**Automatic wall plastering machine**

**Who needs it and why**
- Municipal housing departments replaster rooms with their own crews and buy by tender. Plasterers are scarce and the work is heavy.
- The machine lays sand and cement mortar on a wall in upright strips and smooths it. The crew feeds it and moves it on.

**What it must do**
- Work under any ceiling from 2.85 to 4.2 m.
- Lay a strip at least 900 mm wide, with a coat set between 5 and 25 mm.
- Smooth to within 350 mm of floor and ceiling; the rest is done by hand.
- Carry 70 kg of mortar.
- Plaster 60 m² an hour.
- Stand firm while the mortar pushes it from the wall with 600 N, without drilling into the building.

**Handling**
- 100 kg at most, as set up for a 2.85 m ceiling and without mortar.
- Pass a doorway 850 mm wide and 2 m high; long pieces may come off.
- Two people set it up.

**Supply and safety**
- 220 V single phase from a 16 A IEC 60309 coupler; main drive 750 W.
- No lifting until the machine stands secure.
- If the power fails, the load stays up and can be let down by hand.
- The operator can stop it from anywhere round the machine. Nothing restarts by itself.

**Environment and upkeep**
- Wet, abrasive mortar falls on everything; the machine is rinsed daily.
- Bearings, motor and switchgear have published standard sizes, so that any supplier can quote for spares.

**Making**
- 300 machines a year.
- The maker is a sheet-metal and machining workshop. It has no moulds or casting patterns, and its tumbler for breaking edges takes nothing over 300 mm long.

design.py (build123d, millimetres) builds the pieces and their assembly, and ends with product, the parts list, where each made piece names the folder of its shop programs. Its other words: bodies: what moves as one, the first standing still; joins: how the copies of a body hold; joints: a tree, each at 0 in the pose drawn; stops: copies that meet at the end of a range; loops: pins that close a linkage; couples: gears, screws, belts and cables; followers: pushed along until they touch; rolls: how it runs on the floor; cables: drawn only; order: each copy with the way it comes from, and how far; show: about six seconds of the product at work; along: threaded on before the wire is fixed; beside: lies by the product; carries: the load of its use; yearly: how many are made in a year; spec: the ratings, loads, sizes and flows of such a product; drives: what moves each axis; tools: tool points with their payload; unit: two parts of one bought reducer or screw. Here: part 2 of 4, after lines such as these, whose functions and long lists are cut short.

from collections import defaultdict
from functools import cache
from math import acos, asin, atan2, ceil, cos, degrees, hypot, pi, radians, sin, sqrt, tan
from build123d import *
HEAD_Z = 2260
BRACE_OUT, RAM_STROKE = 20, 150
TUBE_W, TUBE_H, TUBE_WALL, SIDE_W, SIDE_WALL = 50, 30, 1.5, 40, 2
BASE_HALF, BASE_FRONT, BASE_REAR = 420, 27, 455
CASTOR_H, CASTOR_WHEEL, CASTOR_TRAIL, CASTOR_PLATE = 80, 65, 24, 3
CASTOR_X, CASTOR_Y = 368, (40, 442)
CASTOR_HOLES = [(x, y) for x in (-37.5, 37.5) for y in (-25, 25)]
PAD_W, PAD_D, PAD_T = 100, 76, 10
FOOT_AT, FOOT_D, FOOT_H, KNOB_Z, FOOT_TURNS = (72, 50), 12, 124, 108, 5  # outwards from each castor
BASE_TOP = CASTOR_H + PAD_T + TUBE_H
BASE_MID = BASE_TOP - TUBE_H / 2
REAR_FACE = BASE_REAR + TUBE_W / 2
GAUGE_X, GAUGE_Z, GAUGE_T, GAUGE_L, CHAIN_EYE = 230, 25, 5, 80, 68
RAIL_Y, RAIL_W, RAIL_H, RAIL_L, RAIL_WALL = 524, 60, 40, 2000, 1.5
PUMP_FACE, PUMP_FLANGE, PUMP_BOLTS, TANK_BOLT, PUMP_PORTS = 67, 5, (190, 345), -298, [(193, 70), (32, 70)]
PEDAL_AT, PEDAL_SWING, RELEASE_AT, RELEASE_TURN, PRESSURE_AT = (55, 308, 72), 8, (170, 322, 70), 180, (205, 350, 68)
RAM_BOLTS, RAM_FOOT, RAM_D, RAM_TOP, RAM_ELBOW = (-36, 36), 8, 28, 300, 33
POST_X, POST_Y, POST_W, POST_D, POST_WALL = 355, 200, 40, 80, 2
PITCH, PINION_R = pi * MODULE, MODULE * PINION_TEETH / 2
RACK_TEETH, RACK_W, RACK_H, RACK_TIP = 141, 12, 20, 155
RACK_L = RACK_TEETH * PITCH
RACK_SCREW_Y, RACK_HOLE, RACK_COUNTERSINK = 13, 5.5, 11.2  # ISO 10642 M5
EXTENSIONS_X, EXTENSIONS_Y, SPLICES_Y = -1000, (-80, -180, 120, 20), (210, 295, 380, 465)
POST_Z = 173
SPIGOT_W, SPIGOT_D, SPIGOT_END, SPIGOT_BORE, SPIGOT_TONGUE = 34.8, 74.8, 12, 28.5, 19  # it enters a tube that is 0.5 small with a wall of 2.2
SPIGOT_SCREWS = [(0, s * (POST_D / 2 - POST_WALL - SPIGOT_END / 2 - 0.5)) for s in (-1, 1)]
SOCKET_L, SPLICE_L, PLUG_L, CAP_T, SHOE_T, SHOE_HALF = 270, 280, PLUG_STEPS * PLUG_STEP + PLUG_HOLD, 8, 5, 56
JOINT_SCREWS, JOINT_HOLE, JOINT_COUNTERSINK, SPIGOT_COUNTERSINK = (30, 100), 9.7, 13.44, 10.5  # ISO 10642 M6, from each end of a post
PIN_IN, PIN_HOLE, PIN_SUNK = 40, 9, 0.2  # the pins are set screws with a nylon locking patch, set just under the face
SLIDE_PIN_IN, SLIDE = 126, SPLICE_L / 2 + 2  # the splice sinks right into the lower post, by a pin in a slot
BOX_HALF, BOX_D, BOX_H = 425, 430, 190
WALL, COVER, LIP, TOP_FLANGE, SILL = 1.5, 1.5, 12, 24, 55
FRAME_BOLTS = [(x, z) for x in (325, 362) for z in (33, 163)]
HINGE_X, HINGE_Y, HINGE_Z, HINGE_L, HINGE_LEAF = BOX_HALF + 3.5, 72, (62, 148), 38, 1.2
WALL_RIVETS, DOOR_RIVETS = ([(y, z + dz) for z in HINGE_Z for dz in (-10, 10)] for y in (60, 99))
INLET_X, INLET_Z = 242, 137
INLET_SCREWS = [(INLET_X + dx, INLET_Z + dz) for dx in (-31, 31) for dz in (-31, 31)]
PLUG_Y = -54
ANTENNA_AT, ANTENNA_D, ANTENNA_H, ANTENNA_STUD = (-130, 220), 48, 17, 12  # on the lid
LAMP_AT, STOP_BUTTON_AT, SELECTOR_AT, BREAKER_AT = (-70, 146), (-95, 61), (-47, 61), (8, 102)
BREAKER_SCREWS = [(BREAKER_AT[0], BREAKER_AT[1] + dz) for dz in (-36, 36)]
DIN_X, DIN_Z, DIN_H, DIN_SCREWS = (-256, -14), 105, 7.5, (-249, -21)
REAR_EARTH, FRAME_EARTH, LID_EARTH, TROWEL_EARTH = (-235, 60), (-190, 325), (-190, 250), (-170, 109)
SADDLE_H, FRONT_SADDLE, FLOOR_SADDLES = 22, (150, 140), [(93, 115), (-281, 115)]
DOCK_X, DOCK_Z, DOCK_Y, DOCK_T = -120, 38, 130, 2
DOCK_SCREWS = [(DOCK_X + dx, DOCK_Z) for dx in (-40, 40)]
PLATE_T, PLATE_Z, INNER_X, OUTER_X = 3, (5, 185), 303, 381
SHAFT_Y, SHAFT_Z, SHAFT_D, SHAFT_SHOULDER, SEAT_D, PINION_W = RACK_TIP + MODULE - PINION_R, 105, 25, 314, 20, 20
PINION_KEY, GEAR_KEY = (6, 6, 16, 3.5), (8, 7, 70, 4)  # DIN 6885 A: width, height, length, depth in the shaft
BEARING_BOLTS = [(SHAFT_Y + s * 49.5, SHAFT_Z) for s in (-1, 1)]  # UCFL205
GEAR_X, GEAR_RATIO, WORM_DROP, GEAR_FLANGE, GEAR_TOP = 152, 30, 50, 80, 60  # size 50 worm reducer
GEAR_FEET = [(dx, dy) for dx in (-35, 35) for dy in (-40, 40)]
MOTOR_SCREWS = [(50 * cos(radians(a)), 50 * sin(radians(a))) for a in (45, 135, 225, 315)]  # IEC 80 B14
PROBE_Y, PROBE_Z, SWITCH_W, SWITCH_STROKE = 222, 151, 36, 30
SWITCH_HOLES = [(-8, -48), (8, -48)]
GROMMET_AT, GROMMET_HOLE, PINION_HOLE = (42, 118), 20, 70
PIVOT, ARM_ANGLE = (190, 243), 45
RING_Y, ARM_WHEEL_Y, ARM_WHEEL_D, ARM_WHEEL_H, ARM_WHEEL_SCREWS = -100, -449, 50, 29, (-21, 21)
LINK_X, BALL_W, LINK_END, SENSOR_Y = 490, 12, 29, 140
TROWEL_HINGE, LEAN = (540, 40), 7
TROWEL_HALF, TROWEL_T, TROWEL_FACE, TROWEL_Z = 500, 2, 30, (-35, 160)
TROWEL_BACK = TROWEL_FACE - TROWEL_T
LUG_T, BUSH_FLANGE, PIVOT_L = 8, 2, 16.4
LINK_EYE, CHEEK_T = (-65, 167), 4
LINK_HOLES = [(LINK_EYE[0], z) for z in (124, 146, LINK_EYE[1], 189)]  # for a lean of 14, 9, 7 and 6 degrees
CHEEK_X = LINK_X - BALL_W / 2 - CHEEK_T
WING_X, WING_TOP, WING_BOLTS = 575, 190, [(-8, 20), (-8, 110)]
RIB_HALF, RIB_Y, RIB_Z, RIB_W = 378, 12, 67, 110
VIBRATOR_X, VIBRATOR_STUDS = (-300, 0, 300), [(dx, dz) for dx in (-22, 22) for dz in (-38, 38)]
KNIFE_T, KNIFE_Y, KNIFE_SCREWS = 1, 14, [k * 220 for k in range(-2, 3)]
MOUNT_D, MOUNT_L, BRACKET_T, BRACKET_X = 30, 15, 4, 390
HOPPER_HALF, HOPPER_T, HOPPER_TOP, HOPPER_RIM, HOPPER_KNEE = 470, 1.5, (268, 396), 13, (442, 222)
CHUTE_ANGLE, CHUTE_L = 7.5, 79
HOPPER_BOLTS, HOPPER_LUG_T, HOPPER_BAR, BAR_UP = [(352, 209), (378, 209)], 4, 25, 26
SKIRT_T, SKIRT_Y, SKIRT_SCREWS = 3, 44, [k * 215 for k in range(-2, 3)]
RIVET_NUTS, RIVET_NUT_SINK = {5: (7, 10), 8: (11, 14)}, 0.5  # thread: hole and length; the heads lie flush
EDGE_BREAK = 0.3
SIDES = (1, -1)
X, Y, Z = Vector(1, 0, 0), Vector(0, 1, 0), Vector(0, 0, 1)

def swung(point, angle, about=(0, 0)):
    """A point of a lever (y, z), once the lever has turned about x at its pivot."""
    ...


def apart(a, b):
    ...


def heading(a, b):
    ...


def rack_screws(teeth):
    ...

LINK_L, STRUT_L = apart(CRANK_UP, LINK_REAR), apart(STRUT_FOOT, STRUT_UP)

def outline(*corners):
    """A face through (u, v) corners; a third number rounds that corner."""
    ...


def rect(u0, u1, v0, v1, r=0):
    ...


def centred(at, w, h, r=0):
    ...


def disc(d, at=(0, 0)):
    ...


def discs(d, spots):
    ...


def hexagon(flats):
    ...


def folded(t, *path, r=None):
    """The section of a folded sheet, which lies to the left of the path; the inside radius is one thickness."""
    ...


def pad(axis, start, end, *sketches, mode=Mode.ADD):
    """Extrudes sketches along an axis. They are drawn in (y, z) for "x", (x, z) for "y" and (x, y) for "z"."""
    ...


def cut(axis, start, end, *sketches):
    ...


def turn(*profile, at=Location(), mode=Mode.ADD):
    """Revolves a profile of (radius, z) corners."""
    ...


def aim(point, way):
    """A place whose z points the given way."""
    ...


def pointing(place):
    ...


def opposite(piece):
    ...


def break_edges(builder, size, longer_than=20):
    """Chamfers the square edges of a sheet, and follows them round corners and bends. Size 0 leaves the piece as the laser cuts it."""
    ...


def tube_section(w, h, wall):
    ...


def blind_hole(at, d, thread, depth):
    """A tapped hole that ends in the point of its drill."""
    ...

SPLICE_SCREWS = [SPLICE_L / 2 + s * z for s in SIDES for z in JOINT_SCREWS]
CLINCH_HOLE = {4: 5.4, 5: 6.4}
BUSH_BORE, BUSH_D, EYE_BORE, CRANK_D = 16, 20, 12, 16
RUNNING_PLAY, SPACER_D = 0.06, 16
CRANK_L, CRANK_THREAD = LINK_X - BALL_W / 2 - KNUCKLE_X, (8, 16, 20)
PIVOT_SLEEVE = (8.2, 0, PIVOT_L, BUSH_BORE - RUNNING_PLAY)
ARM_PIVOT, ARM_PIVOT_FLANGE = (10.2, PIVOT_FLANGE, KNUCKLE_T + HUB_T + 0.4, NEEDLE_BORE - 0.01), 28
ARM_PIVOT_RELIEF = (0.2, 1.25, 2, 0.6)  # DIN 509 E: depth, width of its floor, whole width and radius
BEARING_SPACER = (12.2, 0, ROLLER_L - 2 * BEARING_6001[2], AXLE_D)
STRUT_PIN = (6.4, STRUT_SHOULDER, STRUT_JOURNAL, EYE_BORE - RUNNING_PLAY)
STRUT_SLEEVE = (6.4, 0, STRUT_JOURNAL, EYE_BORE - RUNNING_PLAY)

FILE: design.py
def sleeve(bore, body, journal, d):
    """A spacer with a journal at its upper end."""
    r, j, top = SPACER_D / 2, d / 2, body + journal
    with BuildPart() as spacer:
        turn((bore / 2, 0), *([(r - 0.5, 0), (r, 0.5), (r, body), (j, body)] if body else [(j - 0.3, 0), (j, 0.3)]), (j, top - 0.3), (j - 0.3, top), (bore / 2, top))
    return spacer.part


@cache
def make_pivot_sleeve():
    return sleeve(*PIVOT_SLEEVE)


@cache
def make_bearing_spacer():
    return sleeve(*BEARING_SPACER)


@cache
def make_arm_pivot():
    """The hardened raceway of two needle bearings, bolted on a wide flange"""
    (bore, flange, journal, d), (depth, floor, width, radius) = ARM_PIVOT, ARM_PIVOT_RELIEF
    r, j, top = ARM_PIVOT_FLANGE / 2, d / 2, flange + journal
    with BuildPart() as pivot:
        turn((bore / 2, 0), (r - 0.5, 0), (r, 0.5), (r, flange), (j - depth, flange, radius), (j - depth, flange + floor), (j, flange + width), (j, top - 0.3), (j - 0.3, top), (bore / 2, top))
    return pivot.part


@cache
def make_crank_pin():
    """Solid; it passes through the knuckle and is welded there."""
    r = CRANK_D / 2
    with BuildPart() as pin:
        turn((0, 0), (r - 0.5, 0), (r, 0.5), (r, CRANK_L - 0.5), (r - 0.5, CRANK_L), (0, CRANK_L))
        blind_hole(aim((0, 0, CRANK_L), -Z), *CRANK_THREAD)
    return pin.part


@cache
def make_strut_sleeve():
    return sleeve(*STRUT_SLEEVE)


@cache
def make_strut_pin():
    return sleeve(*STRUT_PIN)


LINK_FLATS, LINK_THREAD, LINK_DEPTH = 14, 22, 26
LINK_BAR = round(LINK_L - 2 * LINK_END)


@cache
def make_link_bar():
    """Its rod ends are screwed in or out until the tripped trowel just touches the coat with its top edge."""
    with BuildPart() as bar:
        pad("z", 0, LINK_BAR, hexagon(LINK_FLATS))
        for z, inward in ((0, 1), (LINK_BAR, -1)):
            blind_hole(aim((0, 0, z), Z * inward), 8, LINK_THREAD, LINK_DEPTH)
    return bar.part


# Trowel

@cache
def make_trowel(edge=EDGE_BREAK):
    (low, top), inner = TROWEL_Z, CHEEK_X - 1
    with BuildPart() as blade:
        pad("x", -inner, inner, folded(TROWEL_T, (2, low), (TROWEL_FACE, low), (TROWEL_FACE, top), (-15, top)))
        pad("y", TROWEL_BACK, TROWEL_FACE, rect(-TROWEL_HALF, TROWEL_HALF, low + 5, top - 5, 2))
        cut("z", low, low + TROWEL_T, *discs(5.5, [(x, KNIFE_Y) for x in KNIFE_SCREWS]))
        break_edges(blade, edge)
    return blade.part


@cache
def make_trowel_rib():
    low, top = RIB_Z - RIB_W / 2, RIB_Z + RIB_W / 2
    with BuildPart() as rib:
        pad("x", -RIB_HALF, RIB_HALF, folded(TROWEL_T, (TROWEL_BACK, top), (RIB_Y, top), (RIB_Y, low), (TROWEL_BACK, low)))
        cut("y", RIB_Y, RIB_Y + TROWEL_T, *discs(6, [(x + dx, RIB_Z + dz) for x in VIBRATOR_X for dx, dz in VIBRATOR_STUDS]), disc(5, TROWEL_EARTH))
        cut("y", RIB_Y, RIB_Y + TROWEL_T, *[centred((s * 150, RIB_Z), 190, 60, 20) for s in SIDES])
    return rib.part


@cache
def make_trowel_cheek():
    (y, low), (_, top) = LINK_HOLES[0], LINK_HOLES[-1]
    with BuildPart() as cheek:
        pad("x", -CHEEK_T / 2, CHEEK_T / 2, outline((TROWEL_BACK, -26), (TROWEL_BACK, 152), (-25, 152, 10), (y + 8, top + 13, 12), (y - 13, top + 13, 12), (y - 13, low - 10, 12), (-36, 70, 30), (-36, -26, 10)))
        cut("x", -CHEEK_T, CHEEK_T, *discs(8.2, LINK_HOLES), *discs(9, WING_BOLTS))
    return cheek.part


@cache
def make_hinge_lug():
    with BuildPart() as lug:
        pad("x", -LUG_T / 2, LUG_T / 2, outline((TROWEL_BACK, -18), (TROWEL_BACK, 60), (-16, 10, 14), (-16, -18, 14)))
        cut("x", -LUG_T, LUG_T, disc(BUSH_D))
    return lug.part


@cache
def make_knife():
    with BuildPart() as knife:
        pad("z", -KNIFE_T, 0, rect(-TROWEL_HALF, TROWEL_HALF, 2, TROWEL_FACE, 1))
        cut("z", -KNIFE_T, 0, *[centred((x, KNIFE_Y), 5.5, 11, 2.75) for x in KNIFE_SCREWS])
    return knife.part


def clamp_strip(half, screws, edge):
    with BuildPart() as strip:
        pad("z", -TROWEL_T, 0, centred((0, 0), 2 * half, 20, 2))
        cut("z", -TROWEL_T, 0, *discs(5.5, [(x, 0) for x in screws]))
        break_edges(strip, edge)
    return strip.part


@cache
def make_knife_clamp(edge=EDGE_BREAK):
    return clamp_strip(CHEEK_X - 1, KNIFE_SCREWS, edge)


@cache
def make_right_wing():
    """Blends the joint with the strip that was laid before."""
    root = CHEEK_X + CHEEK_T
    with BuildPart() as wing:
        pad("z", TROWEL_Z[0] + 1, WING_TOP, folded(TROWEL_T, (WING_X, 8), (WING_X, TROWEL_BACK - 0.5), (root, TROWEL_BACK - 0.5), (root, -26)))
        cut("x", root, root + TROWEL_T, *[centred((y + 5, z), 19, 9, 4.5) for y, z in WING_BOLTS])
        cut("x", WING_X - TROWEL_T, WING_X, *[outline((8, z), (14, z), (8, z + 6 * up)) for z, up in ((TROWEL_Z[0] + 1, 1), (WING_TOP, -1))])
    return wing.part


@cache
def make_left_wing():
    return opposite(make_right_wing())


@cache
def make_right_trowel_bracket():
    back, (y, z) = BOX_D + MOUNT_L, TROWEL_HINGE
    with BuildPart() as bracket:
        pad("z", 18, 178, folded(BRACKET_T, (309, back), (BRACKET_X, back), (BRACKET_X, y + 14)))
        cut("x", BRACKET_X - BRACKET_T, BRACKET_X, outline((back + 28, 178), (y + 14, z + 14), (y + 14, 178)), disc(8.2, TROWEL_HINGE))
        cut("y", back, back + BRACKET_T, *[centred(at, 13, 9, 4.5) for at in FRAME_BOLTS], rect(322, 362, 55, 141, 12))
    return bracket.part


@cache
def make_left_trowel_bracket():
    return opposite(make_right_trowel_bracket())


# Hopper

def chute(along, down=0):
    """A point on the lip that leads the mortar to the trowel."""
    return swung((along, -down), -CHUTE_ANGLE, HOPPER_KNEE)


def slope(up, down=0):
    """A point on the sloping plate, counted from its knee."""
    return swung((up, down), heading(HOPPER_KNEE, HOPPER_TOP), HOPPER_KNEE)


CHUTE = Pos(0, *HOPPER_KNEE) * Rot(-CHUTE_ANGLE, 0, 0)
RIM_TOP = (HOPPER_TOP[0], HOPPER_TOP[1] + HOPPER_RIM)


@cache
def make_hopper_plate(edge=EDGE_BREAK):
    with BuildPart() as plate:
        pad("x", -HOPPER_HALF, HOPPER_HALF, folded(HOPPER_T, chute(CHUTE_L), HOPPER_KNEE, HOPPER_TOP, RIM_TOP))
        extrude([CHUTE * hole for hole in discs(5.5, [(x, SKIRT_Y) for x in SKIRT_SCREWS])], 2 * HOPPER_T, both=True, mode=Mode.SUBTRACT)
        break_edges(plate, edge)
    return plate.part


@cache
def make_hopper_cheek(edge=EDGE_BREAK):
    """It keeps the rim's height up to the wall, so that it encloses the whole load; it reaches over the trowel to 6 short of the coat."""
    run, toe, low = apart(HOPPER_KNEE, HOPPER_TOP), TROWEL_HINGE[0] + TROWEL_FACE - 2, chute(CHUTE_L + 15, 4)
    with BuildPart() as cheek:
        pad("x", -HOPPER_T / 2, HOPPER_T / 2, outline((RIM_TOP[0] - 4, RIM_TOP[1]), slope(run + 2, 4), (*slope(-1, 4), 4), low, (toe, low[1], 2), (toe, RIM_TOP[1], 6)))
        break_edges(cheek, edge)
    return cheek.part


@cache
def make_hopper_lug():
    low, gap, t = BOX_H + 6, HOPPER_BAR / 2 + 0.2, HOPPER_T
    notch = [slope(BAR_UP - gap, t), slope(BAR_UP - gap, t + HOPPER_BAR), slope(BAR_UP + gap, t + HOPPER_BAR), slope(BAR_UP + gap, t)]
    with BuildPart() as lug:
        pad("x", -HOPPER_LUG_T / 2, HOPPER_LUG_T / 2, outline((338, low, 4), (455, low, 6), chute(26, t), chute(4, t), chute(-1, t + 4), slope(4, t), *notch, slope(80, t), (338, 222, 6)))
        cut("x", -HOPPER_LUG_T, HOPPER_LUG_T, *discs(9, HOPPER_BOLTS))
    return lug.part


@cache
def make_hopper_bar():
    with BuildPart() as bar:
        pad("x", -HOPPER_HALF, HOPPER_HALF, tube_section(HOPPER_BAR, HOPPER_BAR, HOPPER_T))
        chamfer(bar.edges().filter_by(Plane.YZ), EDGE_BREAK)
    return bar.part


@cache
def make_skirt():
    """Bridges the gap between the hopper and the top of the trowel."""
    with BuildPart() as skirt:
        pad("z", -SKIRT_T, 0, rect(2 - HOPPER_HALF, HOPPER_HALF - 2, SKIRT_Y - 10, 106, 2))
        cut("z", -SKIRT_T, 0, *discs(5.5, [(x, SKIRT_Y) for x in SKIRT_SCREWS]))
    return skirt.part


@cache
def make_skirt_clamp(edge=EDGE_BREAK):
    return clamp_strip(HOPPER_HALF - 2, SKIRT_SCREWS, edge)


# Standard parts

THREAD_PITCH = {3: 0.5, 4: 0.7, 5: 0.8, 6: 1, 8: 1.25, 10: 1.5, 12: 1.75}
ACROSS_FLATS = {4: 7, 5: 8, 6: 10, 8: 13, 10: 16, 12: 18}


def shank(d, length):
    tip = min(0.12 * d, 0.6)
    return (0, -length), (d / 2 - tip, -length), (d / 2, tip - length), (d / 2, 0)


def hex_head(flats, height):
    pad("z", 0, height, hexagon(flats))
    edge = 0.062 * flats
    turn((0, 0), (flats / 2, 0), (0.58 * flats, edge), (0.58 * flats, height - edge), (flats / 2, height), (0, height), mode=Mode.INTERSECT)


@cache
def make_button_screw(d, length):
    head, height, key = {3: (5.7, 1.65, 2), 4: (7.6, 2.2, 2.5), 5: (9.5, 2.75, 3), 6: (10.5, 3.3, 4), 8: (14, 4.4, 5)}[d]
    with BuildPart() as screw:
        turn(*shank(d, length), (head / 2, 0), (head / 2, 0.15 * height), (0.43 * head, 0.68 * height, 0.7 * height), (0.2 * head + 0.1, height), (0, height))
        cut("z", 0.4 * height, height, hexagon(key))
    return screw.part


@cache
def make_cap_screw(d, length):
    head, key = {4: (7, 3), 5: (8.5, 4), 6: (10, 5), 8: (13, 6)}[d]
    with BuildPart() as screw:
        turn(*shank(d, length), (head / 2, 0), (head / 2, 0.9 * d), (0.45 * head, d), (0, d))
        cut("z", 0.45 * d, d, hexagon(key))
    return screw.part


@cache
def make_countersunk_screw(d, length):
    head = 2.24 * d / 2
    with BuildPart() as screw:
        turn(*shank(d, length)[:3], (d / 2, d / 2 - head), (head, 0), (0, 0))
        cut("z", -0.38 * d, 0, hexagon(0.6 * d))
    return screw.part


@cache
def make_hex_bolt(d, length):
    with BuildPart() as bolt:
        hex_head(ACROSS_FLATS[d], {6: 4, 8: 5.3, 10: 6.4, 12: 7.5}[d])
        turn(*shank(d, length), (0, 0))
    return bolt.part


@cache
def make_set_screw(d, length):
    with BuildPart() as screw:
        turn(*shank(d, length), (0, 0))
        cut("z", -0.58 * d, 0, hexagon(d / 2))
    return screw.part


@cache
def make_nut(d, height, ring=0):
    """A hexagon nut; a lock nut carries a nylon ring."""
    flats = ACROSS_FLATS[d]
    with BuildPart() as nut:
        hex_head(flats, height)
        if ring:
            turn((0, height), (0.47 * flats, height), (0.4 * flats, height + ring), (0, height + ring))
        cut("z", 0, height + ring, disc(d))
    return nut.part


@cache
def make_ring(bore, outside, height, edge=0):
    """A washer, shim, spacer, standoff, ring nut or bearing ring."""
    with BuildPart() as ring:
        pad("z", 0, height, disc(outside))
        cut("z", 0, height, disc(bore))
        if edge:
            chamfer(ring.edges().filter_by(GeomType.CIRCLE), edge)
    return ring.part


@cache
def make_clinch_nut(d):
    body = {4: 7.9, 5: 8.7}[d] / 2
    with BuildPart() as nut:
        turn((d / 2, -0.9), (CLINCH_HOLE[d] / 2, -0.9), (CLINCH_HOLE[d] / 2, 0), (body, 0), (body, 2), (d / 2, 2))
    return nut.part


@cache
def make_rivet_nut(d):
    hole, length = RIVET_NUTS[d]
    with BuildPart() as nut:
        turn((d / 2, 0), (hole / 2 + RIVET_NUT_SINK, 0), (hole / 2, -RIVET_NUT_SINK), (hole / 2, -length), (d / 2, -length))
    return nut.part


@cache
def make_stud(d, length):
    with BuildPart() as stud:
        turn((0, 0), (d / 2, 0), (d / 2, length - 0.6), (d / 2 - 0.6, length), (0, length))
    return stud.part


@cache
def make_threaded_rod(d, length):
    with BuildPart() as rod:
        turn(*shank(d, length), (0, 0))
    return rod.part


@cache
def make_rivet(grip):
    with BuildPart() as rivet:
        turn((0, 1.8), (2, 1.8, 1.5), (2.65, 0), (1.5, 0), (1.5, -grip), (2.65, -grip), (2, -grip - 1.8, 1.5), (0, -grip - 1.8))
    return rivet.part


@cache
def make_key(w, h, length):
    with BuildPart() as key:
        pad("x", 0, h, centred((0, 0), w, length, w / 2))
    return key.part


@cache
def make_bush():
    with BuildPart() as bush:
        turn((BUSH_BORE / 2, 0.2 - BUSH_FLANGE), (12, 0.2 - BUSH_FLANGE), (12, 0), (BUSH_D / 2 + 0.025, 0), (BUSH_D / 2 + 0.025, 13.5), (BUSH_D / 2 - 0.5, 14), (BUSH_BORE / 2, 14))
    return bush.part


@cache
def make_gland():
    with BuildPart() as gland:
        pad("z", 0, 3.5, hexagon(19))
        turn((0, -8), (8, -8), (8, 0), (7.6, 0), (7.6, 5.5), (10.6, 5.5), (10.6, 19), (10, 20.1), (7.6, 25), (0, 25))
        cut("z", -8, 25, disc(8))
    return gland.part


@cache
def make_grommet():
    groove, lip = GROMMET_HOLE / 2, GROMMET_HOLE / 2 + 1.2
    with BuildPart() as grommet:
        turn((7.5, -3), (lip, -3, 1), (lip, 0), (groove, 0), (groove, PLATE_T), (lip, PLATE_T), (lip, PLATE_T + 3, 1), (7.5, PLATE_T + 3))
    return grommet.part


@cache
def make_blanking_plug():
    """Its ribs are drawn as one smooth band"""
    r = PINION_HOLE / 2 + 0.04
    with BuildPart() as plug:
        turn((0, 0), (r - 1.5, 0), (r - 1.5, -4.5), (r - 0.5, -4.5), (r, -3.5), (r, 0), (r + 3, 0), (r + 3, 1.5), (0, 1.5))
    return plug.part


@cache
def make_cable_saddle():
    with BuildPart() as saddle:
        pad("z", 0, 3, centred((0, 0), 24, 24, 3))
        pad("x", -2.5, 2.5, disc(23, (0, SADDLE_H)), rect(-3, 3, 0, SADDLE_H))
        cut("x", -2.5, 2.5, disc(20, (0, SADDLE_H)))
    return saddle.part


# Bought units

@cache
def make_castor_plate():
    with BuildPart() as plate:
        pad("z", CASTOR_H - CASTOR_PLATE, CASTOR_H, centred((0, 0), PAD_W - 4, PAD_D - 6, 8))
        turn((0, CASTOR_H), (28, CASTOR_H), (28, 75, 3), (6, 75), (6, 70.4), (10, 70.4), (10, 68), (0, 68))
        cut("z", CASTOR_H - CASTOR_PLATE, CASTOR_H, *discs(9, CASTOR_HOLES))
    return plate.part


@cache
def make_castor_fork():
    axle = (-CASTOR_TRAIL, CASTOR_WHEEL / 2)
    with BuildPart() as fork:
        pad("y", -18, 18, outline((24, 74), (-26, 74), (axle[0] - 10, axle[1] - 9, 8), (axle[0] + 8, axle[1] - 9, 8), (24, 64, 6)))
        cut("x", -60, 60, rect(-15.5, 15.5, 0, 70.5))
        pad("z", 70.5, 74.9, disc(54))
        cut("z", 60, 76, disc(12.1))
        pad("y", -22, 22, disc(10, axle))
    return fork.part


@cache
def make_castor_wheel():
    r = CASTOR_WHEEL / 2
    with BuildPart() as wheel:
        turn((5.05, -15.3), (10, -15.3), (11, -8), (r - 9, -8), (r - 8, -13), (r, -13, 4), (r, 13, 4), (r - 8, 13), (r - 9, 8), (11, 8), (10, 15.3), (5.05, 15.3))
    return wheel.part


@cache
def make_levelling_foot():
    """Its sole swivels on the spindle; they are drawn in one"""
    r = FOOT_D / 2
    with BuildPart() as foot:
        turn((0, 0), (20, 0), (20, 4, 1), (10, 12, 2), (r, 12), (r, FOOT_H - 0.6), (r - 0.6, FOOT_H), (0, FOOT_H))
    return foot.part


@cache
def make_foot_knob():
    with BuildPart() as knob:
        turn((0, 0), (10, 0), (10, 13), (20, 15, 2), (20, 26, 3), (0, 26))
        cut("z", 0, 26, *discs(12, [swung((22, 0), 60 * k) for k in range(6)]))
        cut("z", 0, FOOT_H - KNOB_Z, disc(FOOT_D))
    return knob.part


@cache
def make_tube_cap():
    """Its ribs are drawn as one smooth band"""
    with BuildPart() as cap:
        pad("x", 0, 3, centred((0, 0), TUBE_W, TUBE_H, 2 * TUBE_WALL))
        pad("x", -12, 0, centred((0, 0), TUBE_W - 2 * TUBE_WALL + 0.04, TUBE_H - 2 * TUBE_WALL + 0.04, TUBE_WALL))
        cut("x", -12, 0, centred((0, 0), TUBE_W - 8, TUBE_H - 8, 2))
    return cap.part


PORT_THREAD = (12, 1.5)  # ISO 6149


@cache
def make_pump():
    """Tank, valve block, pedal fork and the accumulator that keeps up the pressure; its flange bolts to the pump tube, and a strap steadies the tank."""
    back, under, (px, py, pz), (rx, ry, rz), (end, sy, sz) = BASE_REAR - TUBE_W / 2, BASE_TOP - TUBE_H, PEDAL_AT, RELEASE_AT, PRESSURE_AT
    with BuildPart() as pump:
        turn((0, 0), (30, 0, 8), (30, 300), (0, 300), at=aim((-280, back - 33, 88), X))
        pad("x", 20, px, rect(back - 65, back - 1, 56, 118, 3))
        pad("x", 20, end, rect(ry, back - 62, 48, under, 3))
        turn((0, 0), (7, 0), (7, 58), (28, 58, 20), (28, 150, 20), (0, 150), at=aim((px, back - 31, 68), X))
        pad("y", back - 4, back, rect(TANK_BOLT - 12, px, BASE_MID - 12, BASE_MID + 12, 4))
        pad("x", px - 12, px + 12, rect(py - 50, ry + 4, pz - 24, under, 4))
        cut("x", px - 4.2, px + 4.2, outline((py + 12, pz + 12), (py + 12, pz - 12), swung((0, -10), PEDAL_SWING, (py, pz)), swung((-60, -10), PEDAL_SWING, (py, pz)), (py - 60, pz + 10), (py - 20, pz + 10)))
        pad("x", px - 12, px + 12, disc(8, (py, pz)))
        pad("x", PUMP_FACE - PUMP_FLANGE, PUMP_FACE, outline((PUMP_BOLTS[0] - 14, BASE_TOP - 2, 4), (PUMP_BOLTS[0] - 14, under, 4), (py - 40, pz - 14), (back - 66, pz - 14), (back - 66, BASE_TOP - 2, 4)))
        pad("y", ry - 10, ry, *discs(14, PUMP_PORTS))
        pad("y", back - 70, back - 60, disc(22, (-60, 88)))
        cut("y", ry, ry + 25, disc(8.1, (rx, rz)))
        cut("y", ry + 12, ry + 16.2, disc(12.2, (rx, rz)))
        cut("x", end - 12, end, disc(PORT_THREAD[0], (sy, sz)))
        cut("x", PUMP_FACE - PUMP_FLANGE, PUMP_FACE, *discs(9, [(y, BASE_MID) for y in PUMP_BOLTS]))
        cut("y", back - 4, back, disc(9, (TANK_BOLT, BASE_MID)))
    return pump.part


@cache
def make_pressure_switch():
    with BuildPart() as switch:
        pad("z", 0, 8, hexagon(22))
        turn((0, -10), (PORT_THREAD[0] / 2, -10), (PORT_THREAD[0] / 2, 8), (16, 8), (16, 60, 4), (0, 60))
    return switch.part


@cache
def make_pedal():
    with BuildPart() as pedal:
        pad("x", -4, 4, outline((10, -10, 10), (10, 10, 10), (-370, 10), (-370, 0), (-150, -10)))
        pad("z", 7, 11, rect(-30, 30, -378, -325, 5))
        cut("x", -4, 4, disc(8.1))
    return pedal.part


@cache
def make_release_handle():
    """It lies under the front tube, well to the side of the pedal, where no boot treads on it."""
    tip = BASE_FRONT - 20 - RELEASE_AT[1]
    with BuildPart() as handle:
        pad("y", tip + 10, 24, disc(8))
        pad("y", 12.1, 16.1, disc(12))
        pad("y", tip, tip + 12, rect(-7, 34, -7, 7, 6))
    return handle.part


RAM_BORE, RAM_ROD, RAM_PISTON, RAM_GLAND = 22, 16, 15, 10
RAM_FLOOR = RAM_TOP - RAM_GLAND - RAM_STROKE - RAM_PISTON
RAM_ROD_L = POST_Z + SOCKET_L - BRACE_OUT - BASE_TOP - RAM_FLOOR


@cache
def make_ram_barrel():
    with BuildPart() as barrel:
        pad("z", 0, RAM_FOOT, centred((0, 0), 40, 96, 8))
        turn((0, 0), (18, 0), (18, 24), (RAM_D / 2, 24), (RAM_D / 2, RAM_TOP - 1), (RAM_D / 2 - 1, RAM_TOP), (0, RAM_TOP))
        pad("x", -RAM_ELBOW, 0, disc(12, (0, 16)))
        pad("z", -8, 23, disc(13, (-RAM_ELBOW, 0)))
        cut("z", RAM_FLOOR, RAM_TOP - RAM_GLAND, disc(RAM_BORE))
        cut("z", RAM_FLOOR, RAM_TOP, disc(RAM_ROD + 0.06))
        cut("z", 10, RAM_FLOOR, disc(8))
        cut("x", -RAM_ELBOW, 0, disc(5, (0, 16)))
        cut("z", -8, 19, disc(6, (-RAM_ELBOW, 0)))
        cut("z", 0, RAM_FOOT, *discs(9, [(0, y) for y in RAM_BOLTS]))
    return barrel.part


@cache
def make_ram_rod():
    with BuildPart() as rod:
        turn((0, 0), (RAM_BORE / 2 - 0.03, 0), (RAM_BORE / 2 - 0.03, RAM_PISTON), (RAM_ROD / 2, RAM_PISTON), (RAM_ROD / 2, RAM_ROD_L), (0, RAM_ROD_L))
        cut("z", RAM_ROD_L - 16, RAM_ROD_L, disc(8))
    return rod.part


@cache
def make_bearing_housing():
    with BuildPart() as housing:
        pad("z", 0, 13, outline((-65, -12, 12), (0, -39, 34), (65, -12, 12), (65, 12, 12), (0, 39, 34), (-65, 12, 12)))
        turn((0, 0), (34, 0), (32, 27, 3), (0, 27))
        cut("z", 0, 27, disc(34.1), *discs(16, [(y - SHAFT_Y, 0) for y, _ in BEARING_BOLTS]))
        cut("z", 9, 23, disc(44.1))
    return housing.part


INSERT_SCREW = 31


@cache
def make_bearing_insert():
    with BuildPart() as insert:
        turn((SHAFT_D / 2, 1.7), (17, 1.7), (17, 9.05), (22, 9.05), (22, 22.95), (17, 22.95), (17, 35.7), (SHAFT_D / 2, 35.7))
        cut("x", 0, 17, disc(6, (0, INSERT_SCREW)))
    return insert.part


GEAR_FOOT_T = 7


@cache
def make_reducer_housing():
    worm = (0, -WORM_DROP)
    with BuildPart() as housing:
        pad("x", -43.5, 43.5, disc(104), rect(-50, 50, 41, GEAR_TOP, 3))
        pad("x", -36, 36, rect(-46, 46, 0, 50))
        pad("y", -60, GEAR_FLANGE - 8, disc(66, worm))
        pad("y", GEAR_FLANGE - 8, GEAR_FLANGE, disc(120, worm))
        cut("x", -43.5, 43.5, disc(40.1))
        cut("x", -12.1, 12.1, disc(84))
        cut("y", -60, GEAR_FLANGE, disc(22.1, worm))
        cut("y", 36, GEAR_FLANGE, disc(30.1, worm))
        cut("y", -54.05, -43.95, disc(40.1, worm))
        cut("y", GEAR_FLANGE - 3.5, GEAR_FLANGE, disc(80, worm))
        cut("y", GEAR_FLANGE - 8, GEAR_FLANGE, *discs(6.6, [(x, z - WORM_DROP) for x, z in MOTOR_SCREWS]))
        cut("z", GEAR_TOP - GEAR_FOOT_T, GEAR_TOP, *discs(8.5, GEAR_FEET))
        cut("z", GEAR_TOP - 20, GEAR_TOP - GEAR_FOOT_T, *[centred(at, 18, 21) for at in GEAR_FEET])
    return housing.part


@cache
def make_worm_wheel():
    with BuildPart() as wheel:
        turn((SHAFT_D / 2, -46), (20, -46), (20, -12), (38.5, -12), (38.5, 12), (20, 12), (20, 46), (SHAFT_D / 2, 46))
        cut("z", -46, 46, rect(0, SHAFT_D / 2 + 3.3, -GEAR_KEY[0] / 2, GEAR_KEY[0] / 2))
    return wheel.part


@cache
def make_worm():
    """Without power, a 12 mm socket on its square end winds the head down against the slip of the brake."""
    with BuildPart() as worm:
        turn((0, -64), (11, -64), (11, -54), (20, -54), (20, -44), (11, -44), (11, 36.1), (15, 36.1), (15, 76), (9.5, 76), (9.5, 40), (0, 40))
        pad("z", -88, -64, centred((0, 0), 12, 12, 1))
        cut("z", 40, 76, rect(0, 12.3, -3, 3))
    return worm.part


@cache
def make_worm_cap():
    with BuildPart() as cap:
        turn((32.96, -54), (34.5, -54), (34.5, -91, 5), (0, -91), (0, -89.5), (31, -89.5, 3), (31, -60), (32.96, -60))
    return cap.part


@cache
def make_motor_stator():
    """Flange, finned frame, end shields and the terminal box with both capacitors and the brake's rectifier."""
    with BuildPart() as stator:
        turn((0, -3), (40, -3), (40, 0), (60, 0), (60, 14), (52, 18), (66, 28), (66, 182), (56, 192), (0, 192))
        pad("z", 32, 180, *[Rot(0, 0, a) * rect(64, 75, -1.5, 1.5) for a in range(-135, 136, 15)])
        pad("x", -122, -55, rect(-40, 40, 40, 165, 6))
        pad("x", -134, -122, disc(20, (0, 70)))
        cut("z", -3, 192, disc(20.1))
        cut("z", 50, 160, disc(70.6))
        cut("z", 0, 12, *discs(6, MOTOR_SCREWS))
    return stator.part


@cache
def make_motor_rotor():
    with BuildPart() as rotor:
        turn((0, -40), (9.5, -40), (9.5, -3), (10, -3), (10, 50.1), (35, 50.1), (35, 159.9), (10, 159.9), (10, 200), (48, 200), (48, 206), (10, 206), (10, 245), (60, 245), (60, 248), (14, 248), (14, 268), (0, 268))
        pad("z", -36, -6, rect(6, 12, -3, 3))
        pad("z", 248, 268, *[Rot(0, 0, 45 * k) * rect(22, 60, -1, 1) for k in range(8)])
    return rotor.part


@cache
def make_motor_brake():
    with BuildPart() as brake:
        turn((12, 192), (56, 192), (56, 238), (12, 238), (12, 206.3), (49, 206.3), (49, 199.7), (12, 199.7))
    return brake.part


@cache
def make_fan_cowl():
    with BuildPart() as cowl:
        turn((75, 168), (76, 168), (76, 280, 14), (0, 280), (0, 279), (75, 279, 13))
        cut("z", 279, 280, *[centred((0, 12 * k), 100 - 5 * k * k, 7, 3) for k in range(-3, 4)])
        cut("x", -80, -55, rect(-41, 41, 160, 169))
    return cowl.part


@cache
def make_limit_switch():
    with BuildPart() as switch:
        pad("z", -60, 0, centred((0, 0), SWITCH_W, 28, 3))
        pad("z", -72, -60, disc(15))
        cut("z", -10, 0, disc(10.1))
        cut("z", -14 - SWITCH_STROKE, -10, disc(14.1))
        cut("x", -SWITCH_W, SWITCH_W, *discs(4.5, SWITCH_HOLES))
        cut("x", SWITCH_W / 2 - 6, SWITCH_W, *discs(8, SWITCH_HOLES))
    return switch.part


PLUNGER_OUT = SWITCH_STROKE + 2


@cache
def make_switch_plunger():
    with BuildPart() as plunger:
        turn((0, -14), (7, -14), (7, -10), (5, -10), (5, PLUNGER_OUT), (3, PLUNGER_OUT), (3, -8), (0, -8))
    return plunger.part


PROBE_CAP_T, PROBE_CAP_DEPTH = 6, 9


@cache
def make_probe_cap():
    with BuildPart() as cap:
        turn((3, -PROBE_CAP_DEPTH), (5, -PROBE_CAP_DEPTH), (7, -4, 3), (7, PROBE_CAP_T, 5), (0, PROBE_CAP_T), (0, 0), (3, 0))
    return cap.part


@cache
def make_trip_sensor():
    with BuildPart() as sensor:
        pad("z", -4, 0, hexagon(17))
        pad("z", -30, 15, disc(12))
    return sensor.part


@cache
def make_gas_spring_tube():
    with BuildPart() as tube:
        pad("x", -4, 4, disc(20))
        turn((0, 7), (3.5, 7), (3.5, 14), (7.5, 14, 2), (7.5, 118, 2), (0, 118))
        cut("x", -4, 4, disc(EYE_BORE))
        cut("z", 70, 110, disc(13))
        cut("z", 70, 118, disc(6.06))
    return tube.part


@cache
def make_gas_spring_rod():
    with BuildPart() as rod:
        pad("x", -4, 4, disc(20, (0, STRUT_L)))
        turn((0, 82), (6.47, 82), (6.47, 90), (3, 90), (3, STRUT_L - 7), (0, STRUT_L - 7))
        cut("x", -4, 4, disc(EYE_BORE, (0, STRUT_L)))
    return rod.part


@cache
def make_rod_end():
    with BuildPart() as end:
        pad("x", -4.5, 4.5, disc(22))
        pad("z", 9, 42, disc(8))
        Sphere(8, mode=Mode.SUBTRACT)
    return end.part


@cache
def make_rod_end_ball():
    with BuildPart() as ball:
        Sphere(7.94)
        pad("z", -BALL_W / 2, BALL_W / 2, disc(20), mode=Mode.INTERSECT)
        cut("z", -BALL_W, BALL_W, disc(8.05))
    return ball.part


@cache
def make_ring_nut():
    """The height chain hooks into its ring and trips the arm under a beam."""
    with BuildPart() as nut:
        pad("z", 0, 7, hexagon(10))
        with Locations((0, -17.5, 7)):
            Torus(13, 1.5, rotation=(-15, 0, 0))
        cut("z", 0, 7, disc(6))
    return nut.part


@cache
def make_arm_fork():
    with BuildPart() as fork:
        pad("x", -13, 13, outline((-15, 0), (15, 0), (8, ARM_WHEEL_H + 8, 7), (-8, ARM_WHEEL_H + 8, 7)))
        cut("y", -20, 20, rect(-11, 11, 2, 50))
        pad("z", 0, 2, centred((0, 0), 40, 56, 4))
        pad("x", -15, 15, disc(6, (0, ARM_WHEEL_H)))
        cut("z", 0, 2, *discs(4.5, [(0, y) for y in ARM_WHEEL_SCREWS]))
    return fork.part


@cache
def make_arm_wheel():
    r = ARM_WHEEL_D / 2
    with BuildPart() as wheel:
        turn((3.05, -10.8), (7, -10.8), (7, -10), (r, -10, 5), (r, 10, 5), (7, 10), (7, 10.8), (3.05, 10.8))
    return wheel.part


@cache
def make_rubber_mount():
    with BuildPart() as mount:
        turn(*shank(8, 16), (MOUNT_D / 2, 0), (MOUNT_D / 2, MOUNT_L), (4, MOUNT_L), (4, MOUNT_L - 9.5), (0, MOUNT_L - 9.5))
    return mount.part


VIBRATOR_FOOT, VIBRATOR_AXIS = 6, 33


@cache
def make_vibrator():
    with BuildPart() as vibrator:
        pad("y", -VIBRATOR_FOOT, 0, centred((0, 0), 64, 94, 7))
        pad("y", -VIBRATOR_AXIS, 0, centred((0, 0), 56, 40))
        turn((0, -60), (25, -60, 8), (25, -30), (27, -30), (27, 30), (25, 30), (25, 60, 8), (0, 60), at=aim((0, -VIBRATOR_AXIS, 0), X))
        pad("z", 0, 40, centred((0, -VIBRATOR_AXIS - 4), 30, 26, 3))
        cut("y", -VIBRATOR_FOOT, 0, *discs(6.6, VIBRATOR_STUDS))
    return vibrator.part

def hinge_half(seat, reach, knuckles, rivets):
    with BuildPart() as half:
        pad("x", seat, seat + HINGE_LEAF, rect(*sorted((reach, 3.3 * reach / abs(reach))), -HINGE_L / 2, HINGE_L / 2))
        for low, top in knuckles:
            pad("z", low, top, disc(6))
            pad("x", seat, seat + HINGE_LEAF, rect(*sorted((reach / 2, 0.01)), low, top))
        cut("x", -5, 5, *discs(3.1, [(y - HINGE_Y, z - HINGE_Z[0]) for y, z in rivets[:2]]))
    return half.part


@cache
def make_hinge_wall_leaf():
    with BuildPart() as leaf:
        add(hinge_half(BOX_HALF - HINGE_X, -18, [(-HINGE_L / 2, -7.1), (7.1, HINGE_L / 2)], WALL_RIVETS))
        pad("z", -8, 8, disc(2.4))
    return leaf.part


@cache
def make_hinge_door_leaf():
    with BuildPart() as leaf:
        add(hinge_half(BOX_HALF + COVER - HINGE_X, 33, [(-7, 7)], DOOR_RIVETS))
        cut("z", -8, 8, disc(2.5))
    return leaf.part


@cache
def make_lock_barrel():
    with BuildPart() as barrel:
        turn((4.05, -1.2), (11, -1.2), (11, 0), (8, 0), (8, 7), (4.05, 7))
    return barrel.part


@cache
def make_lock_cam():
    with BuildPart() as cam:
        turn((0, -3.6), (4, -3.6), (4, 7.1), (6, 7.1), (6, 9), (0, 9))
        pad("z", -3.6, -WALL - 0.1, rect(-8, 8, -8, 30, 7))
        cut("z", 5, 9, centred((0, 0), 1.6, 6))
    return cam.part


@cache
def make_inlet():
    """IEC 60309, 16 A, 2P + E, angled downwards."""
    with BuildPart() as inlet:
        pad("y", -5, 0, centred((0, 0), 76, 78, 6))
        pad("x", -24, 24, outline((-5, 38), (PLUG_Y - 8, 38, 22), (PLUG_Y - 24, 0), (-5, -22)))
        fillet(inlet.edges().filter_by_position(Axis.Y, -100, -6).filter_by(lambda e: abs(abs(e.center().X) - 24) < 0.01 and e.center().Z > 0), 12)
        cut("z", -40, -4, disc(60, (0, PLUG_Y)))
        pad("z", -34, 0, disc(46, (0, PLUG_Y)))
        pad("y", 0, 22, disc(42))
        cut("y", -30, 0, *discs(5.5, [(x - INLET_X, z - INLET_Z) for x, z in INLET_SCREWS]))
    return inlet.part


@cache
def make_coupler():
    """The lead's coupler, with its spring lid standing open against the inlet; the ring that locks the two is drawn in one with it."""
    with BuildPart() as coupler:
        turn((0, -34), (22.99, -34), (22.99, -5), (28, -5), (28, -26), (32, -26), (32, -40), (28, -40), (28, -42), (25, -48), (25, -68), (23.5, -70), (20.5, -135), (0, -135))
        pad("x", -14, 14, rect(-38, -24, -22, -8, 3))
        turn((0, 0), (27, 0), (27, 5), (22, 9), (0, 9), at=aim((0, -31, 8), (0, -1, 0.25)))
        cut("z", -135, -100, disc(12))
    return coupler.part


@cache
def make_coupler_nut():
    with BuildPart() as nut:
        turn((5, -160), (18, -160), (21.5, -152), (21.5, -135), (5, -135))
    return nut.part


def panel_device(*head):
    with BuildPart() as device:
        turn((0, -40), (10.5, -40), (10.5, -16), (11, -16), (11, 0), (14.5, 0), *head)
    return device.part


@cache
def make_lamp():
    return panel_device((14.5, 4), (13, 4), (13, 13, 6), (0, 13))


@cache
def make_stop_button():
    return panel_device((14.5, 9, 2), (11, 9), (11, 12, 1), (0, 12))


@cache
def make_selector():
    with BuildPart() as selector:
        add(panel_device((14.5, 9, 2), (11, 9), (11, 11), (0, 11)))
        pad("z", 11, 24, centred((0, 0), 7, 22, 2))
    return selector.part


@cache
def make_breaker():
    with BuildPart() as breaker:
        pad("y", -3, 0, centred((0, 0), 28, 84, 2))
        pad("y", 0, 56, centred((0, 0), 22, 56, 1))
        cut("y", -3, 2, centred((0, 6), 12.1, 30.1))
        cut("y", 2, 6, centred((0, 6), 12.1, 38.1))
        cut("y", -3, 0, *discs(4.5, [(0, z - BREAKER_AT[1]) for _, z in BREAKER_SCREWS]))
    return breaker.part


@cache
def make_breaker_toggle():
    with BuildPart() as toggle:
        pad("x", -6, 6, outline((2, -9), (2, -13), (6, -13), (6, 25), (2, 25), (2, 21), (-3, 21), (-3, 14), (-13, 18, 1), (-14, 13, 1), (-3, 2), (-3, -9)))
    return toggle.part


@cache
def make_din_rail():
    """EN 60715, 35 x 7.5."""
    with BuildPart() as rail:
        pad("x", *DIN_X, folded(1, (1 - DIN_H, -17.5), (1 - DIN_H, -13.5), (0, -13.5), (0, 13.5), (1 - DIN_H, 13.5), (1 - DIN_H, 17.5), r=0.5))
        cut("y", -1, 0, *discs(4.5, [(x, 0) for x in DIN_SCREWS]))
    return rail.part


RAIL_SIZES = {"Contactor": (45, 58), "Overload relay": (27, 70), "Power supply": (17.5, 90), "Vibrator relay": (14, 76), "Radio receiver": (17.5, 86)}
RAIL_DEPTH, SMA_D, SMA_L = 55, 6.35, 10


@cache
def make_rail_device(name, depth=RAIL_DEPTH):
    """A contactor, relay or supply, with two catches that snap behind the edges of the rail."""
    w, h = RAIL_SIZES[name]
    with BuildPart() as device:
        pad("x", -w / 2, w / 2, outline((4, -h / 2), (4, h / 2), (16 - depth, h / 2), (16 - depth, 17), (-depth, 17), (-depth, -17), (16 - depth, -17), (16 - depth, -h / 2)))
        for s in SIDES:
            cut("x", -w / 2, w / 2, outline(*[(y, s * z) for y, z in ((0, 0), (0, 16.5), (-14, 16.5), (-14, 17.5), (1, 17.5), (1, 16.9), (1.5, 16.9), (4, 18), (4, 0))]), rect(-14, 4, s * 18.9, s * 20.4))
    return device.part


@cache
def make_radio_receiver():
    """The cabinet is metal all round, so the lead of an outside antenna screws to the SMA socket (IEC 61169-15) on its front."""
    with BuildPart() as receiver:
        add(make_rail_device("Radio receiver"))
        pad("y", -RAIL_DEPTH - SMA_L, -RAIL_DEPTH, disc(SMA_D))
    return receiver.part


@cache
def make_antenna():
    """A low dome that seals on the lid, which is its ground plane; the lead leaves through its stud"""
    r = ANTENNA_D / 2
    with BuildPart() as antenna:
        turn(*shank(12, ANTENNA_STUD), (r, 0), (r - 2, ANTENNA_H, 8), (0, ANTENNA_H))
    return antenna.part


@cache
def make_dock_plug():
    with BuildPart() as plug:
        pad("y", 0, 3, centred((0, 0), 92, 30, 3))
        pad("y", -12, 16, centred((0, 0), 60, 22, 2))
        cut("y", 0, 3, *discs(4.5, [(x - DOCK_X, 0) for x, _ in DOCK_SCREWS]))
    return plug.part


@cache
def make_dock_socket():
    with BuildPart() as socket:
        pad("y", -3, 0, centred((0, 0), 92, 30, 3))
        pad("y", -16, 0, centred((0, 0), 66, 28, 4))
        pad("y", 0, 14, centred((0, 0), 60, 22, 2))
        cut("y", -16, -5.5, centred((0, 0), 60.2, 22.2, 2))
        cut("y", -3, 0, *discs(4.5, [(x - DOCK_X, 0) for x, _ in DOCK_SCREWS]))
    return socket.part


MAGNET_D, MAGNET_T = 20, 3  # the handset stows behind the left door


@cache
def make_remote():
    """Up, down and start, and a latching mushroom button to stop."""
    with BuildPart() as remote:
        pad("x", 0, 20, centred((0, 0), 46, 100, 10))
        pad("x", 20, 22, *discs(14, [(0, z) for z in (-36, -17, 2)]))
        turn((0, 0), (8, 0), (8, 5), (14, 5), (14, 11, 4), (0, 11), at=aim((20, 0, 30), X))
        cut("x", 0, MAGNET_T, disc(MAGNET_D + 0.1))
    return remote.part


@cache
def make_magnet():
    with BuildPart() as magnet:
        pad("z", 0, MAGNET_T, disc(MAGNET_D))
    return magnet.part


PLUG_R, PLUG_LENGTH = 26, 135


@cache
def make_mains_plug():
    """IEC 60309, 16 A, 2P + E."""
    with BuildPart() as plug:
        turn((0, 0), (17, 0), (PLUG_R - 5, 8), (PLUG_R - 5, 25), (PLUG_R, 25), (PLUG_R, 98), (21.75, 98), (21.75, PLUG_LENGTH), (19, PLUG_LENGTH), (19, 100), (0, 100))
        pad("z", 100, PLUG_LENGTH - 2, disc(7, (0, -8.75)), *discs(5, [swung((0, -8.75), a) for a in (120, 240)]))
    return plug.part


# Where each copy stands, what it moves with and when it goes in.
# Screws and bolts without a lock nut take thread locker, but for those of the post joints, lid, cabinet and covers, which come off in service.

HEAD = Pos(0, 0, HEAD_Z)
TROWEL = HEAD * Pos(0, *TROWEL_HINGE) * Rot(LEAN, 0, 0)
ARM = HEAD * Pos(0, *PIVOT) * Rot(-ARM_ANGLE, 0, 0)
SHAFT = HEAD * Plane((0, SHAFT_Y, SHAFT_Z), Y, X).location * Rot(0, 0, degrees((POST_Z - HEAD_Z - SHAFT_Z) % PITCH / PINION_R))
WORM = HEAD * Plane((GEAR_X, SHAFT_Y, SHAFT_Z - WORM_DROP), X, Y).location
MOTOR = WORM * Pos(0, 0, GEAR_FLANGE)
LEAD_END = (620, -260, PLUG_R)
FLOOR, HAND = Location(), {1: "right", -1: "left"}
CASTORS = [(s * CASTOR_X, y) for s in SIDES for y in CASTOR_Y]
FEET = [(s * (CASTOR_X + FOOT_AT[0]), y + way * FOOT_AT[1]) for s in SIDES for y, way in zip(CASTOR_Y, (-1, 1))]
RAIL_DEVICES = [(name, *RAIL_SIZES[name]) for name in ("Contactor", "Contactor", *RAIL_SIZES)]
RAIL_DEVICE_X = [DIN_X[0] + 14.5 + sum(w + 0.4 for _, w, _ in RAIL_DEVICES[:k]) + w / 2 for k, (_, w, _) in enumerate(RAIL_DEVICES)]

places, bodies, joins, order, beside = defaultdict(list), defaultdict(list), [], [], []


def stand(piece, body, *spots):
    """Notes a copy of the piece at each place, and gives the copies' names."""
    first = len(places[piece]) + 1
    places[piece] += spots
    names = [f"{piece}-{first + k}" for k in range(len(spots))]
    bodies[body] += names
    return names


def put(copies, way=None, travel=0, *onward):
    """A step of the order; the moves count from the copies' place outward."""
    if onward:
        return {"put": copies, "path": [list(way * travel), *map(list, onward)]}
    return {"put": copies, **({"from": list(way), "travel": travel} if travel else {})}


def group(name, *steps):
    order.append({"group": name, "steps": list(steps)})
    return ["@" + name]


def join(copies, to, how):
    joins.extend([a, b, how] for a in copies for b in to)
    return copies


def drive_in(piece, body, frame, points, way, travel, into=(), onward=()):
    """Screws, nuts or washers that come along their own axis from the given side; clinch parts are pressed into a sheet."""
    spots = [frame * aim(p, way) for p in points]
    return put(join(stand(piece, body, *spots), into, "press"), pointing(spots[0]), travel, *onward)


def on_x(x, spots):
    return [(x, y, z) for y, z in spots]


def on_y(y, spots):
    return [(x, y, z) for x, z in spots]


def on_z(z, spots):
    return [(x, y, z) for x, y in spots]


def rivet_nuts(d, body, points, way, tube, frame=FLOOR):
    """Their ribs and the bulge behind the wall are left off"""
    spots = [frame * aim(p, way) for p in points]
    return put(join(stand(f"Rivet nut M{d}", body, *spots), tube, "crimp"), pointing(spots[0]), 20)


def earth_stud(sheet, point, way, t=COVER, body="head", frame=HEAD):
    """A stud of its own for the earth wires, pressed in from the far face of the sheet."""
    at = frame * aim(point, way)
    return [put(join(stand("Stud M5x12", body, at), sheet, "press"), -pointing(at), 15), drive_in("Lock nut M5", body, at, [(0, 0, t)], Z, 15)]


def between(x, a, b):
    """A place at a (y, z) on the head, with its z towards b."""
    return HEAD * Plane((x, *a), X, (0, b[0] - a[0], b[1] - a[1])).location


def build_base():
    """A welded frame on four castors, with the foot pump and the two rams. At the wall its four feet are screwed down until a level shows the posts plumb;
    they then take the brace and the wall's push, and the rear pair stands beyond the load."""
    front = stand("Front tube", "base", Pos(0, BASE_FRONT, BASE_MID))
    sides = stand("Side tube", "base", *[Pos(s * POST_X, 0, BASE_MID) for s in SIDES])
    bearer = stand("Pump tube", "base", Pos(PUMP_FACE + SIDE_W / 2, 0, BASE_MID))
    rear = stand("Rear tube", "base", Pos(0, BASE_REAR, BASE_MID))
    pads = stand("Castor pad", "base", *[Pos(x, y, CASTOR_H + PAD_T / 2) * Rot(180 * (y < POST_Y), 180 * (x < 0), 0) for x, y in CASTORS])
    gauges = stand("Gauge bracket", "base", *[Pos(s * GAUGE_X, REAR_FACE, 0) for s in SIDES])
    join(sides + bearer, front + rear, "weld"), join(pads[::2], front, "weld"), join(pads[1::2] + gauges, rear, "weld")
    steps = [put(front), put(sides + bearer, Y, 20), put(rear, Y, 20), put(pads, -Z, 20), put(gauges, Y, 20)]
    for s in SIDES:
        for y, tube in ((BASE_FRONT, front), (BASE_REAR, rear)):
            steps.append(put(join(stand("Tube cap", "base", Pos(s * BASE_HALF, y, BASE_MID) * Rot(0, 0, 90 - 90 * s)), tube, "press"), X * s, 20))
    for k, ((x, y), foot) in enumerate(zip(CASTORS, FEET), 1):
        at = Pos(x, y, 0)
        unit = stand("Castor plate", "base", at) + stand("Castor fork", f"fork {k}", at) + stand("Castor wheel", f"wheel {k}", at * aim((-CASTOR_TRAIL, 0, CASTOR_WHEEL / 2), Y))
        steps += [put(unit, -Z, 20), drive_in("Hex bolt M8x12", "base", at, on_z(CASTOR_H - CASTOR_PLATE, CASTOR_HOLES), -Z, 13),
                  put(stand("Levelling foot", f"foot {k}", Pos(*foot, 0)), -Z, 50), put(stand("Foot knob", f"foot {k}", Pos(*foot, KNOB_Z)), Z, 20)]
    pump = stand("Pump", "base", FLOOR) + stand("Pedal", "pedal", Pos(*PEDAL_AT)) + stand("Release handle", "release handle", Pos(*RELEASE_AT))
    bolts, strap = [(y, BASE_MID) for y in PUMP_BOLTS], [(TANK_BOLT, BASE_MID)]
    steps += [rivet_nuts(8, "base", on_x(PUMP_FACE, bolts), -X, bearer), rivet_nuts(8, "base", on_y(REAR_FACE - TUBE_W, strap), -Y, rear), put(pump, -Z, 50),
              drive_in("Hex bolt M8x20", "base", FLOOR, on_x(PUMP_FACE - PUMP_FLANGE, bolts), -X, 25), drive_in("Hex bolt M8x16", "base", FLOOR, on_y(REAR_FACE - TUBE_W - 4, strap), -Y, 20),
              drive_in("Pressure switch", "base", FLOOR, [PRESSURE_AT], X, 15)]
    for s, side in zip(SIDES, sides):
        at, bolts = Pos(s * POST_X, POST_Y, BASE_TOP) * Rot(0, 0, 90 - 90 * s), [(s * POST_X, POST_Y + y) for y in RAM_BOLTS]
        ram = stand("Ram barrel", "base", at) + stand("Ram rod", "mast", at * Pos(0, 0, RAM_FLOOR + BRACE_OUT))
        steps += [rivet_nuts(8, "base", on_z(BASE_TOP, bolts), Z, [side]), put(ram, Z, 20), drive_in("Hex bolt M8x20", "base", FLOOR, on_z(BASE_TOP + RAM_FOOT, bolts), Z, 25)]
    gauge = [(s * GAUGE_X, GAUGE_Z) for s in SIDES]
    return steps + [drive_in("Nut M10", "base", FLOOR, on_y(REAR_FACE, gauge), -Y, 10), drive_in("Hex bolt M10x80", "base", FLOOR, on_y(RAIL_Y - GAUGE_L, gauge), -Y, GAUGE_L + 5),
                    drive_in("Nut M10", "base", FLOOR, on_y(REAR_FACE + GAUGE_T, gauge), Y, 45)]


def joint_screws(body, frame, heights):
    """They lie flush in the rear face of a post, where the rollers run; their heads bear on the wall and stay clear of the spigot."""
    return drive_in("Countersunk screw M6x16", body, frame, [(0, POST_D / 2, z) for z in heights], Y, 20)


def racked_post(post, rack, body, frame, s, teeth=RACK_TEETH, racks=1):
    tube, length, inward = stand(post, body, frame), teeth * PITCH, pointing(frame * aim((0, 0, 0), X * -s))
    steps = [put(tube)]
    for foot in (k * length for k in range(racks)):
        screws = [(RACK_TIP + RACK_SCREW_Y - POST_Y, foot + up) for up in rack_screws(teeth)]
        steps.append(rivet_nuts(5, body, on_x(-s * POST_W / 2, screws), X * -s, tube, frame))
        steps.append(put(stand(rack, body, frame * Pos(-s * (POST_W + RACK_W) / 2, RACK_TIP - POST_Y, foot + length * (s < 0)) * Rot(0, 90 - 90 * s, 0)), inward, 10))
        steps.append(drive_in("Countersunk screw M5x20", body, frame, on_x(-s * (POST_W / 2 + RACK_W), screws), X * -s, 25))
    return steps


def build_post(s):
    """With its splice sunk in the lower post, the upper post comes in from the front and needs no headroom.
    A key in the rear pin lifts the splice into it, and the pin in front holds the splice there while the joint screws go in."""
    at, hand = Pos(s * POST_X, POST_Y, POST_Z), HAND[s]
    seam, face = at * Pos(0, 0, RACK_L), POST_D / 2 - PIN_SUNK
    socket = group(f"{hand} socket", put(stand("Post socket", "mast", at)), put(stand(f"{hand.title()} shoe", "mast", Pos(0, 0, POST_Z)), -Z, 10),
                   drive_in("Button screw M6x16", "mast", at, on_z(-SHOE_T, SPIGOT_SCREWS), -Z, 20), put(stand("Socket cap", "mast", at * Pos(0, 0, SOCKET_L)), Z, 10),
                   drive_in("Button screw M6x20", "mast", at, on_z(SOCKET_L + CAP_T, SPIGOT_SCREWS), Z, 25))
    lower = group(f"{hand} lower post", *racked_post(f"{hand.title()} lower post", "Rack", "mast", at, s))
    upper = group(f"{hand} upper post", *racked_post(f"{hand.title()} upper post", "Rack", "mast", seam, s, racks=2))
    splice, pin = stand("Post splice", "mast", seam * Pos(0, 0, -SPLICE_L / 2)), drive_in("Set screw M8x12", "mast", seam, [(0, face, -SLIDE_PIN_IN)], Y, 15)
    return [put(socket, Z, SOCKET_L + 10), drive_in("Button screw M8x20", "mast", at, [(0, 0, SOCKET_L + CAP_T)], Z, 25), put(lower, Z, SOCKET_L + 30), joint_screws("mast", at, JOINT_SCREWS),
            put(splice, Z, SLIDE + 10), pin, put(upper, -Y, POST_D + 20) | {"aside": {copy: [0, 0, -SLIDE] for copy in splice + pin["put"]}},
            drive_in("Set screw M8x12", "mast", seam, [(0, -face, -PIN_IN)], -Y, 15), joint_screws("mast", seam, [s * z for s in SIDES for z in JOINT_SCREWS])]


def build_extension(tube, rack, teeth, y, splice_y):
    """It lies on the back edge of its rack and the rear corner of its tube; beside it lies the splice for its joint, with the screws in it."""
    edge, corner, first = (-POST_W / 2 - RACK_W, RACK_TIP + RACK_H - POST_Y), (2 * POST_WALL - POST_W / 2, POST_D / 2 - 2 * POST_WALL), len(bodies["base"])
    tilt = 90 - heading(edge, corner) - degrees(asin(2 * POST_WALL / apart(edge, corner)))
    at = Plane((EXTENSIONS_X, y, 0), Z, X).location * Rot(0, 0, tilt) * Pos(-edge[0], -edge[1])
    splice, count = Plane((EXTENSIONS_X, splice_y, SPIGOT_W / 2), Z, X).location, len(places["Post splice"]) - 1
    groups = [group(f"extension {count}", *racked_post(tube, rack, "base", at, 1, teeth)),
              group(f"splice {count}", put(stand("Post splice", "base", splice)), joint_screws("base", splice, SPLICE_SCREWS))]
    beside.extend(bodies["base"][first:])
    return [put(copies, Z, 20) for copies in groups]
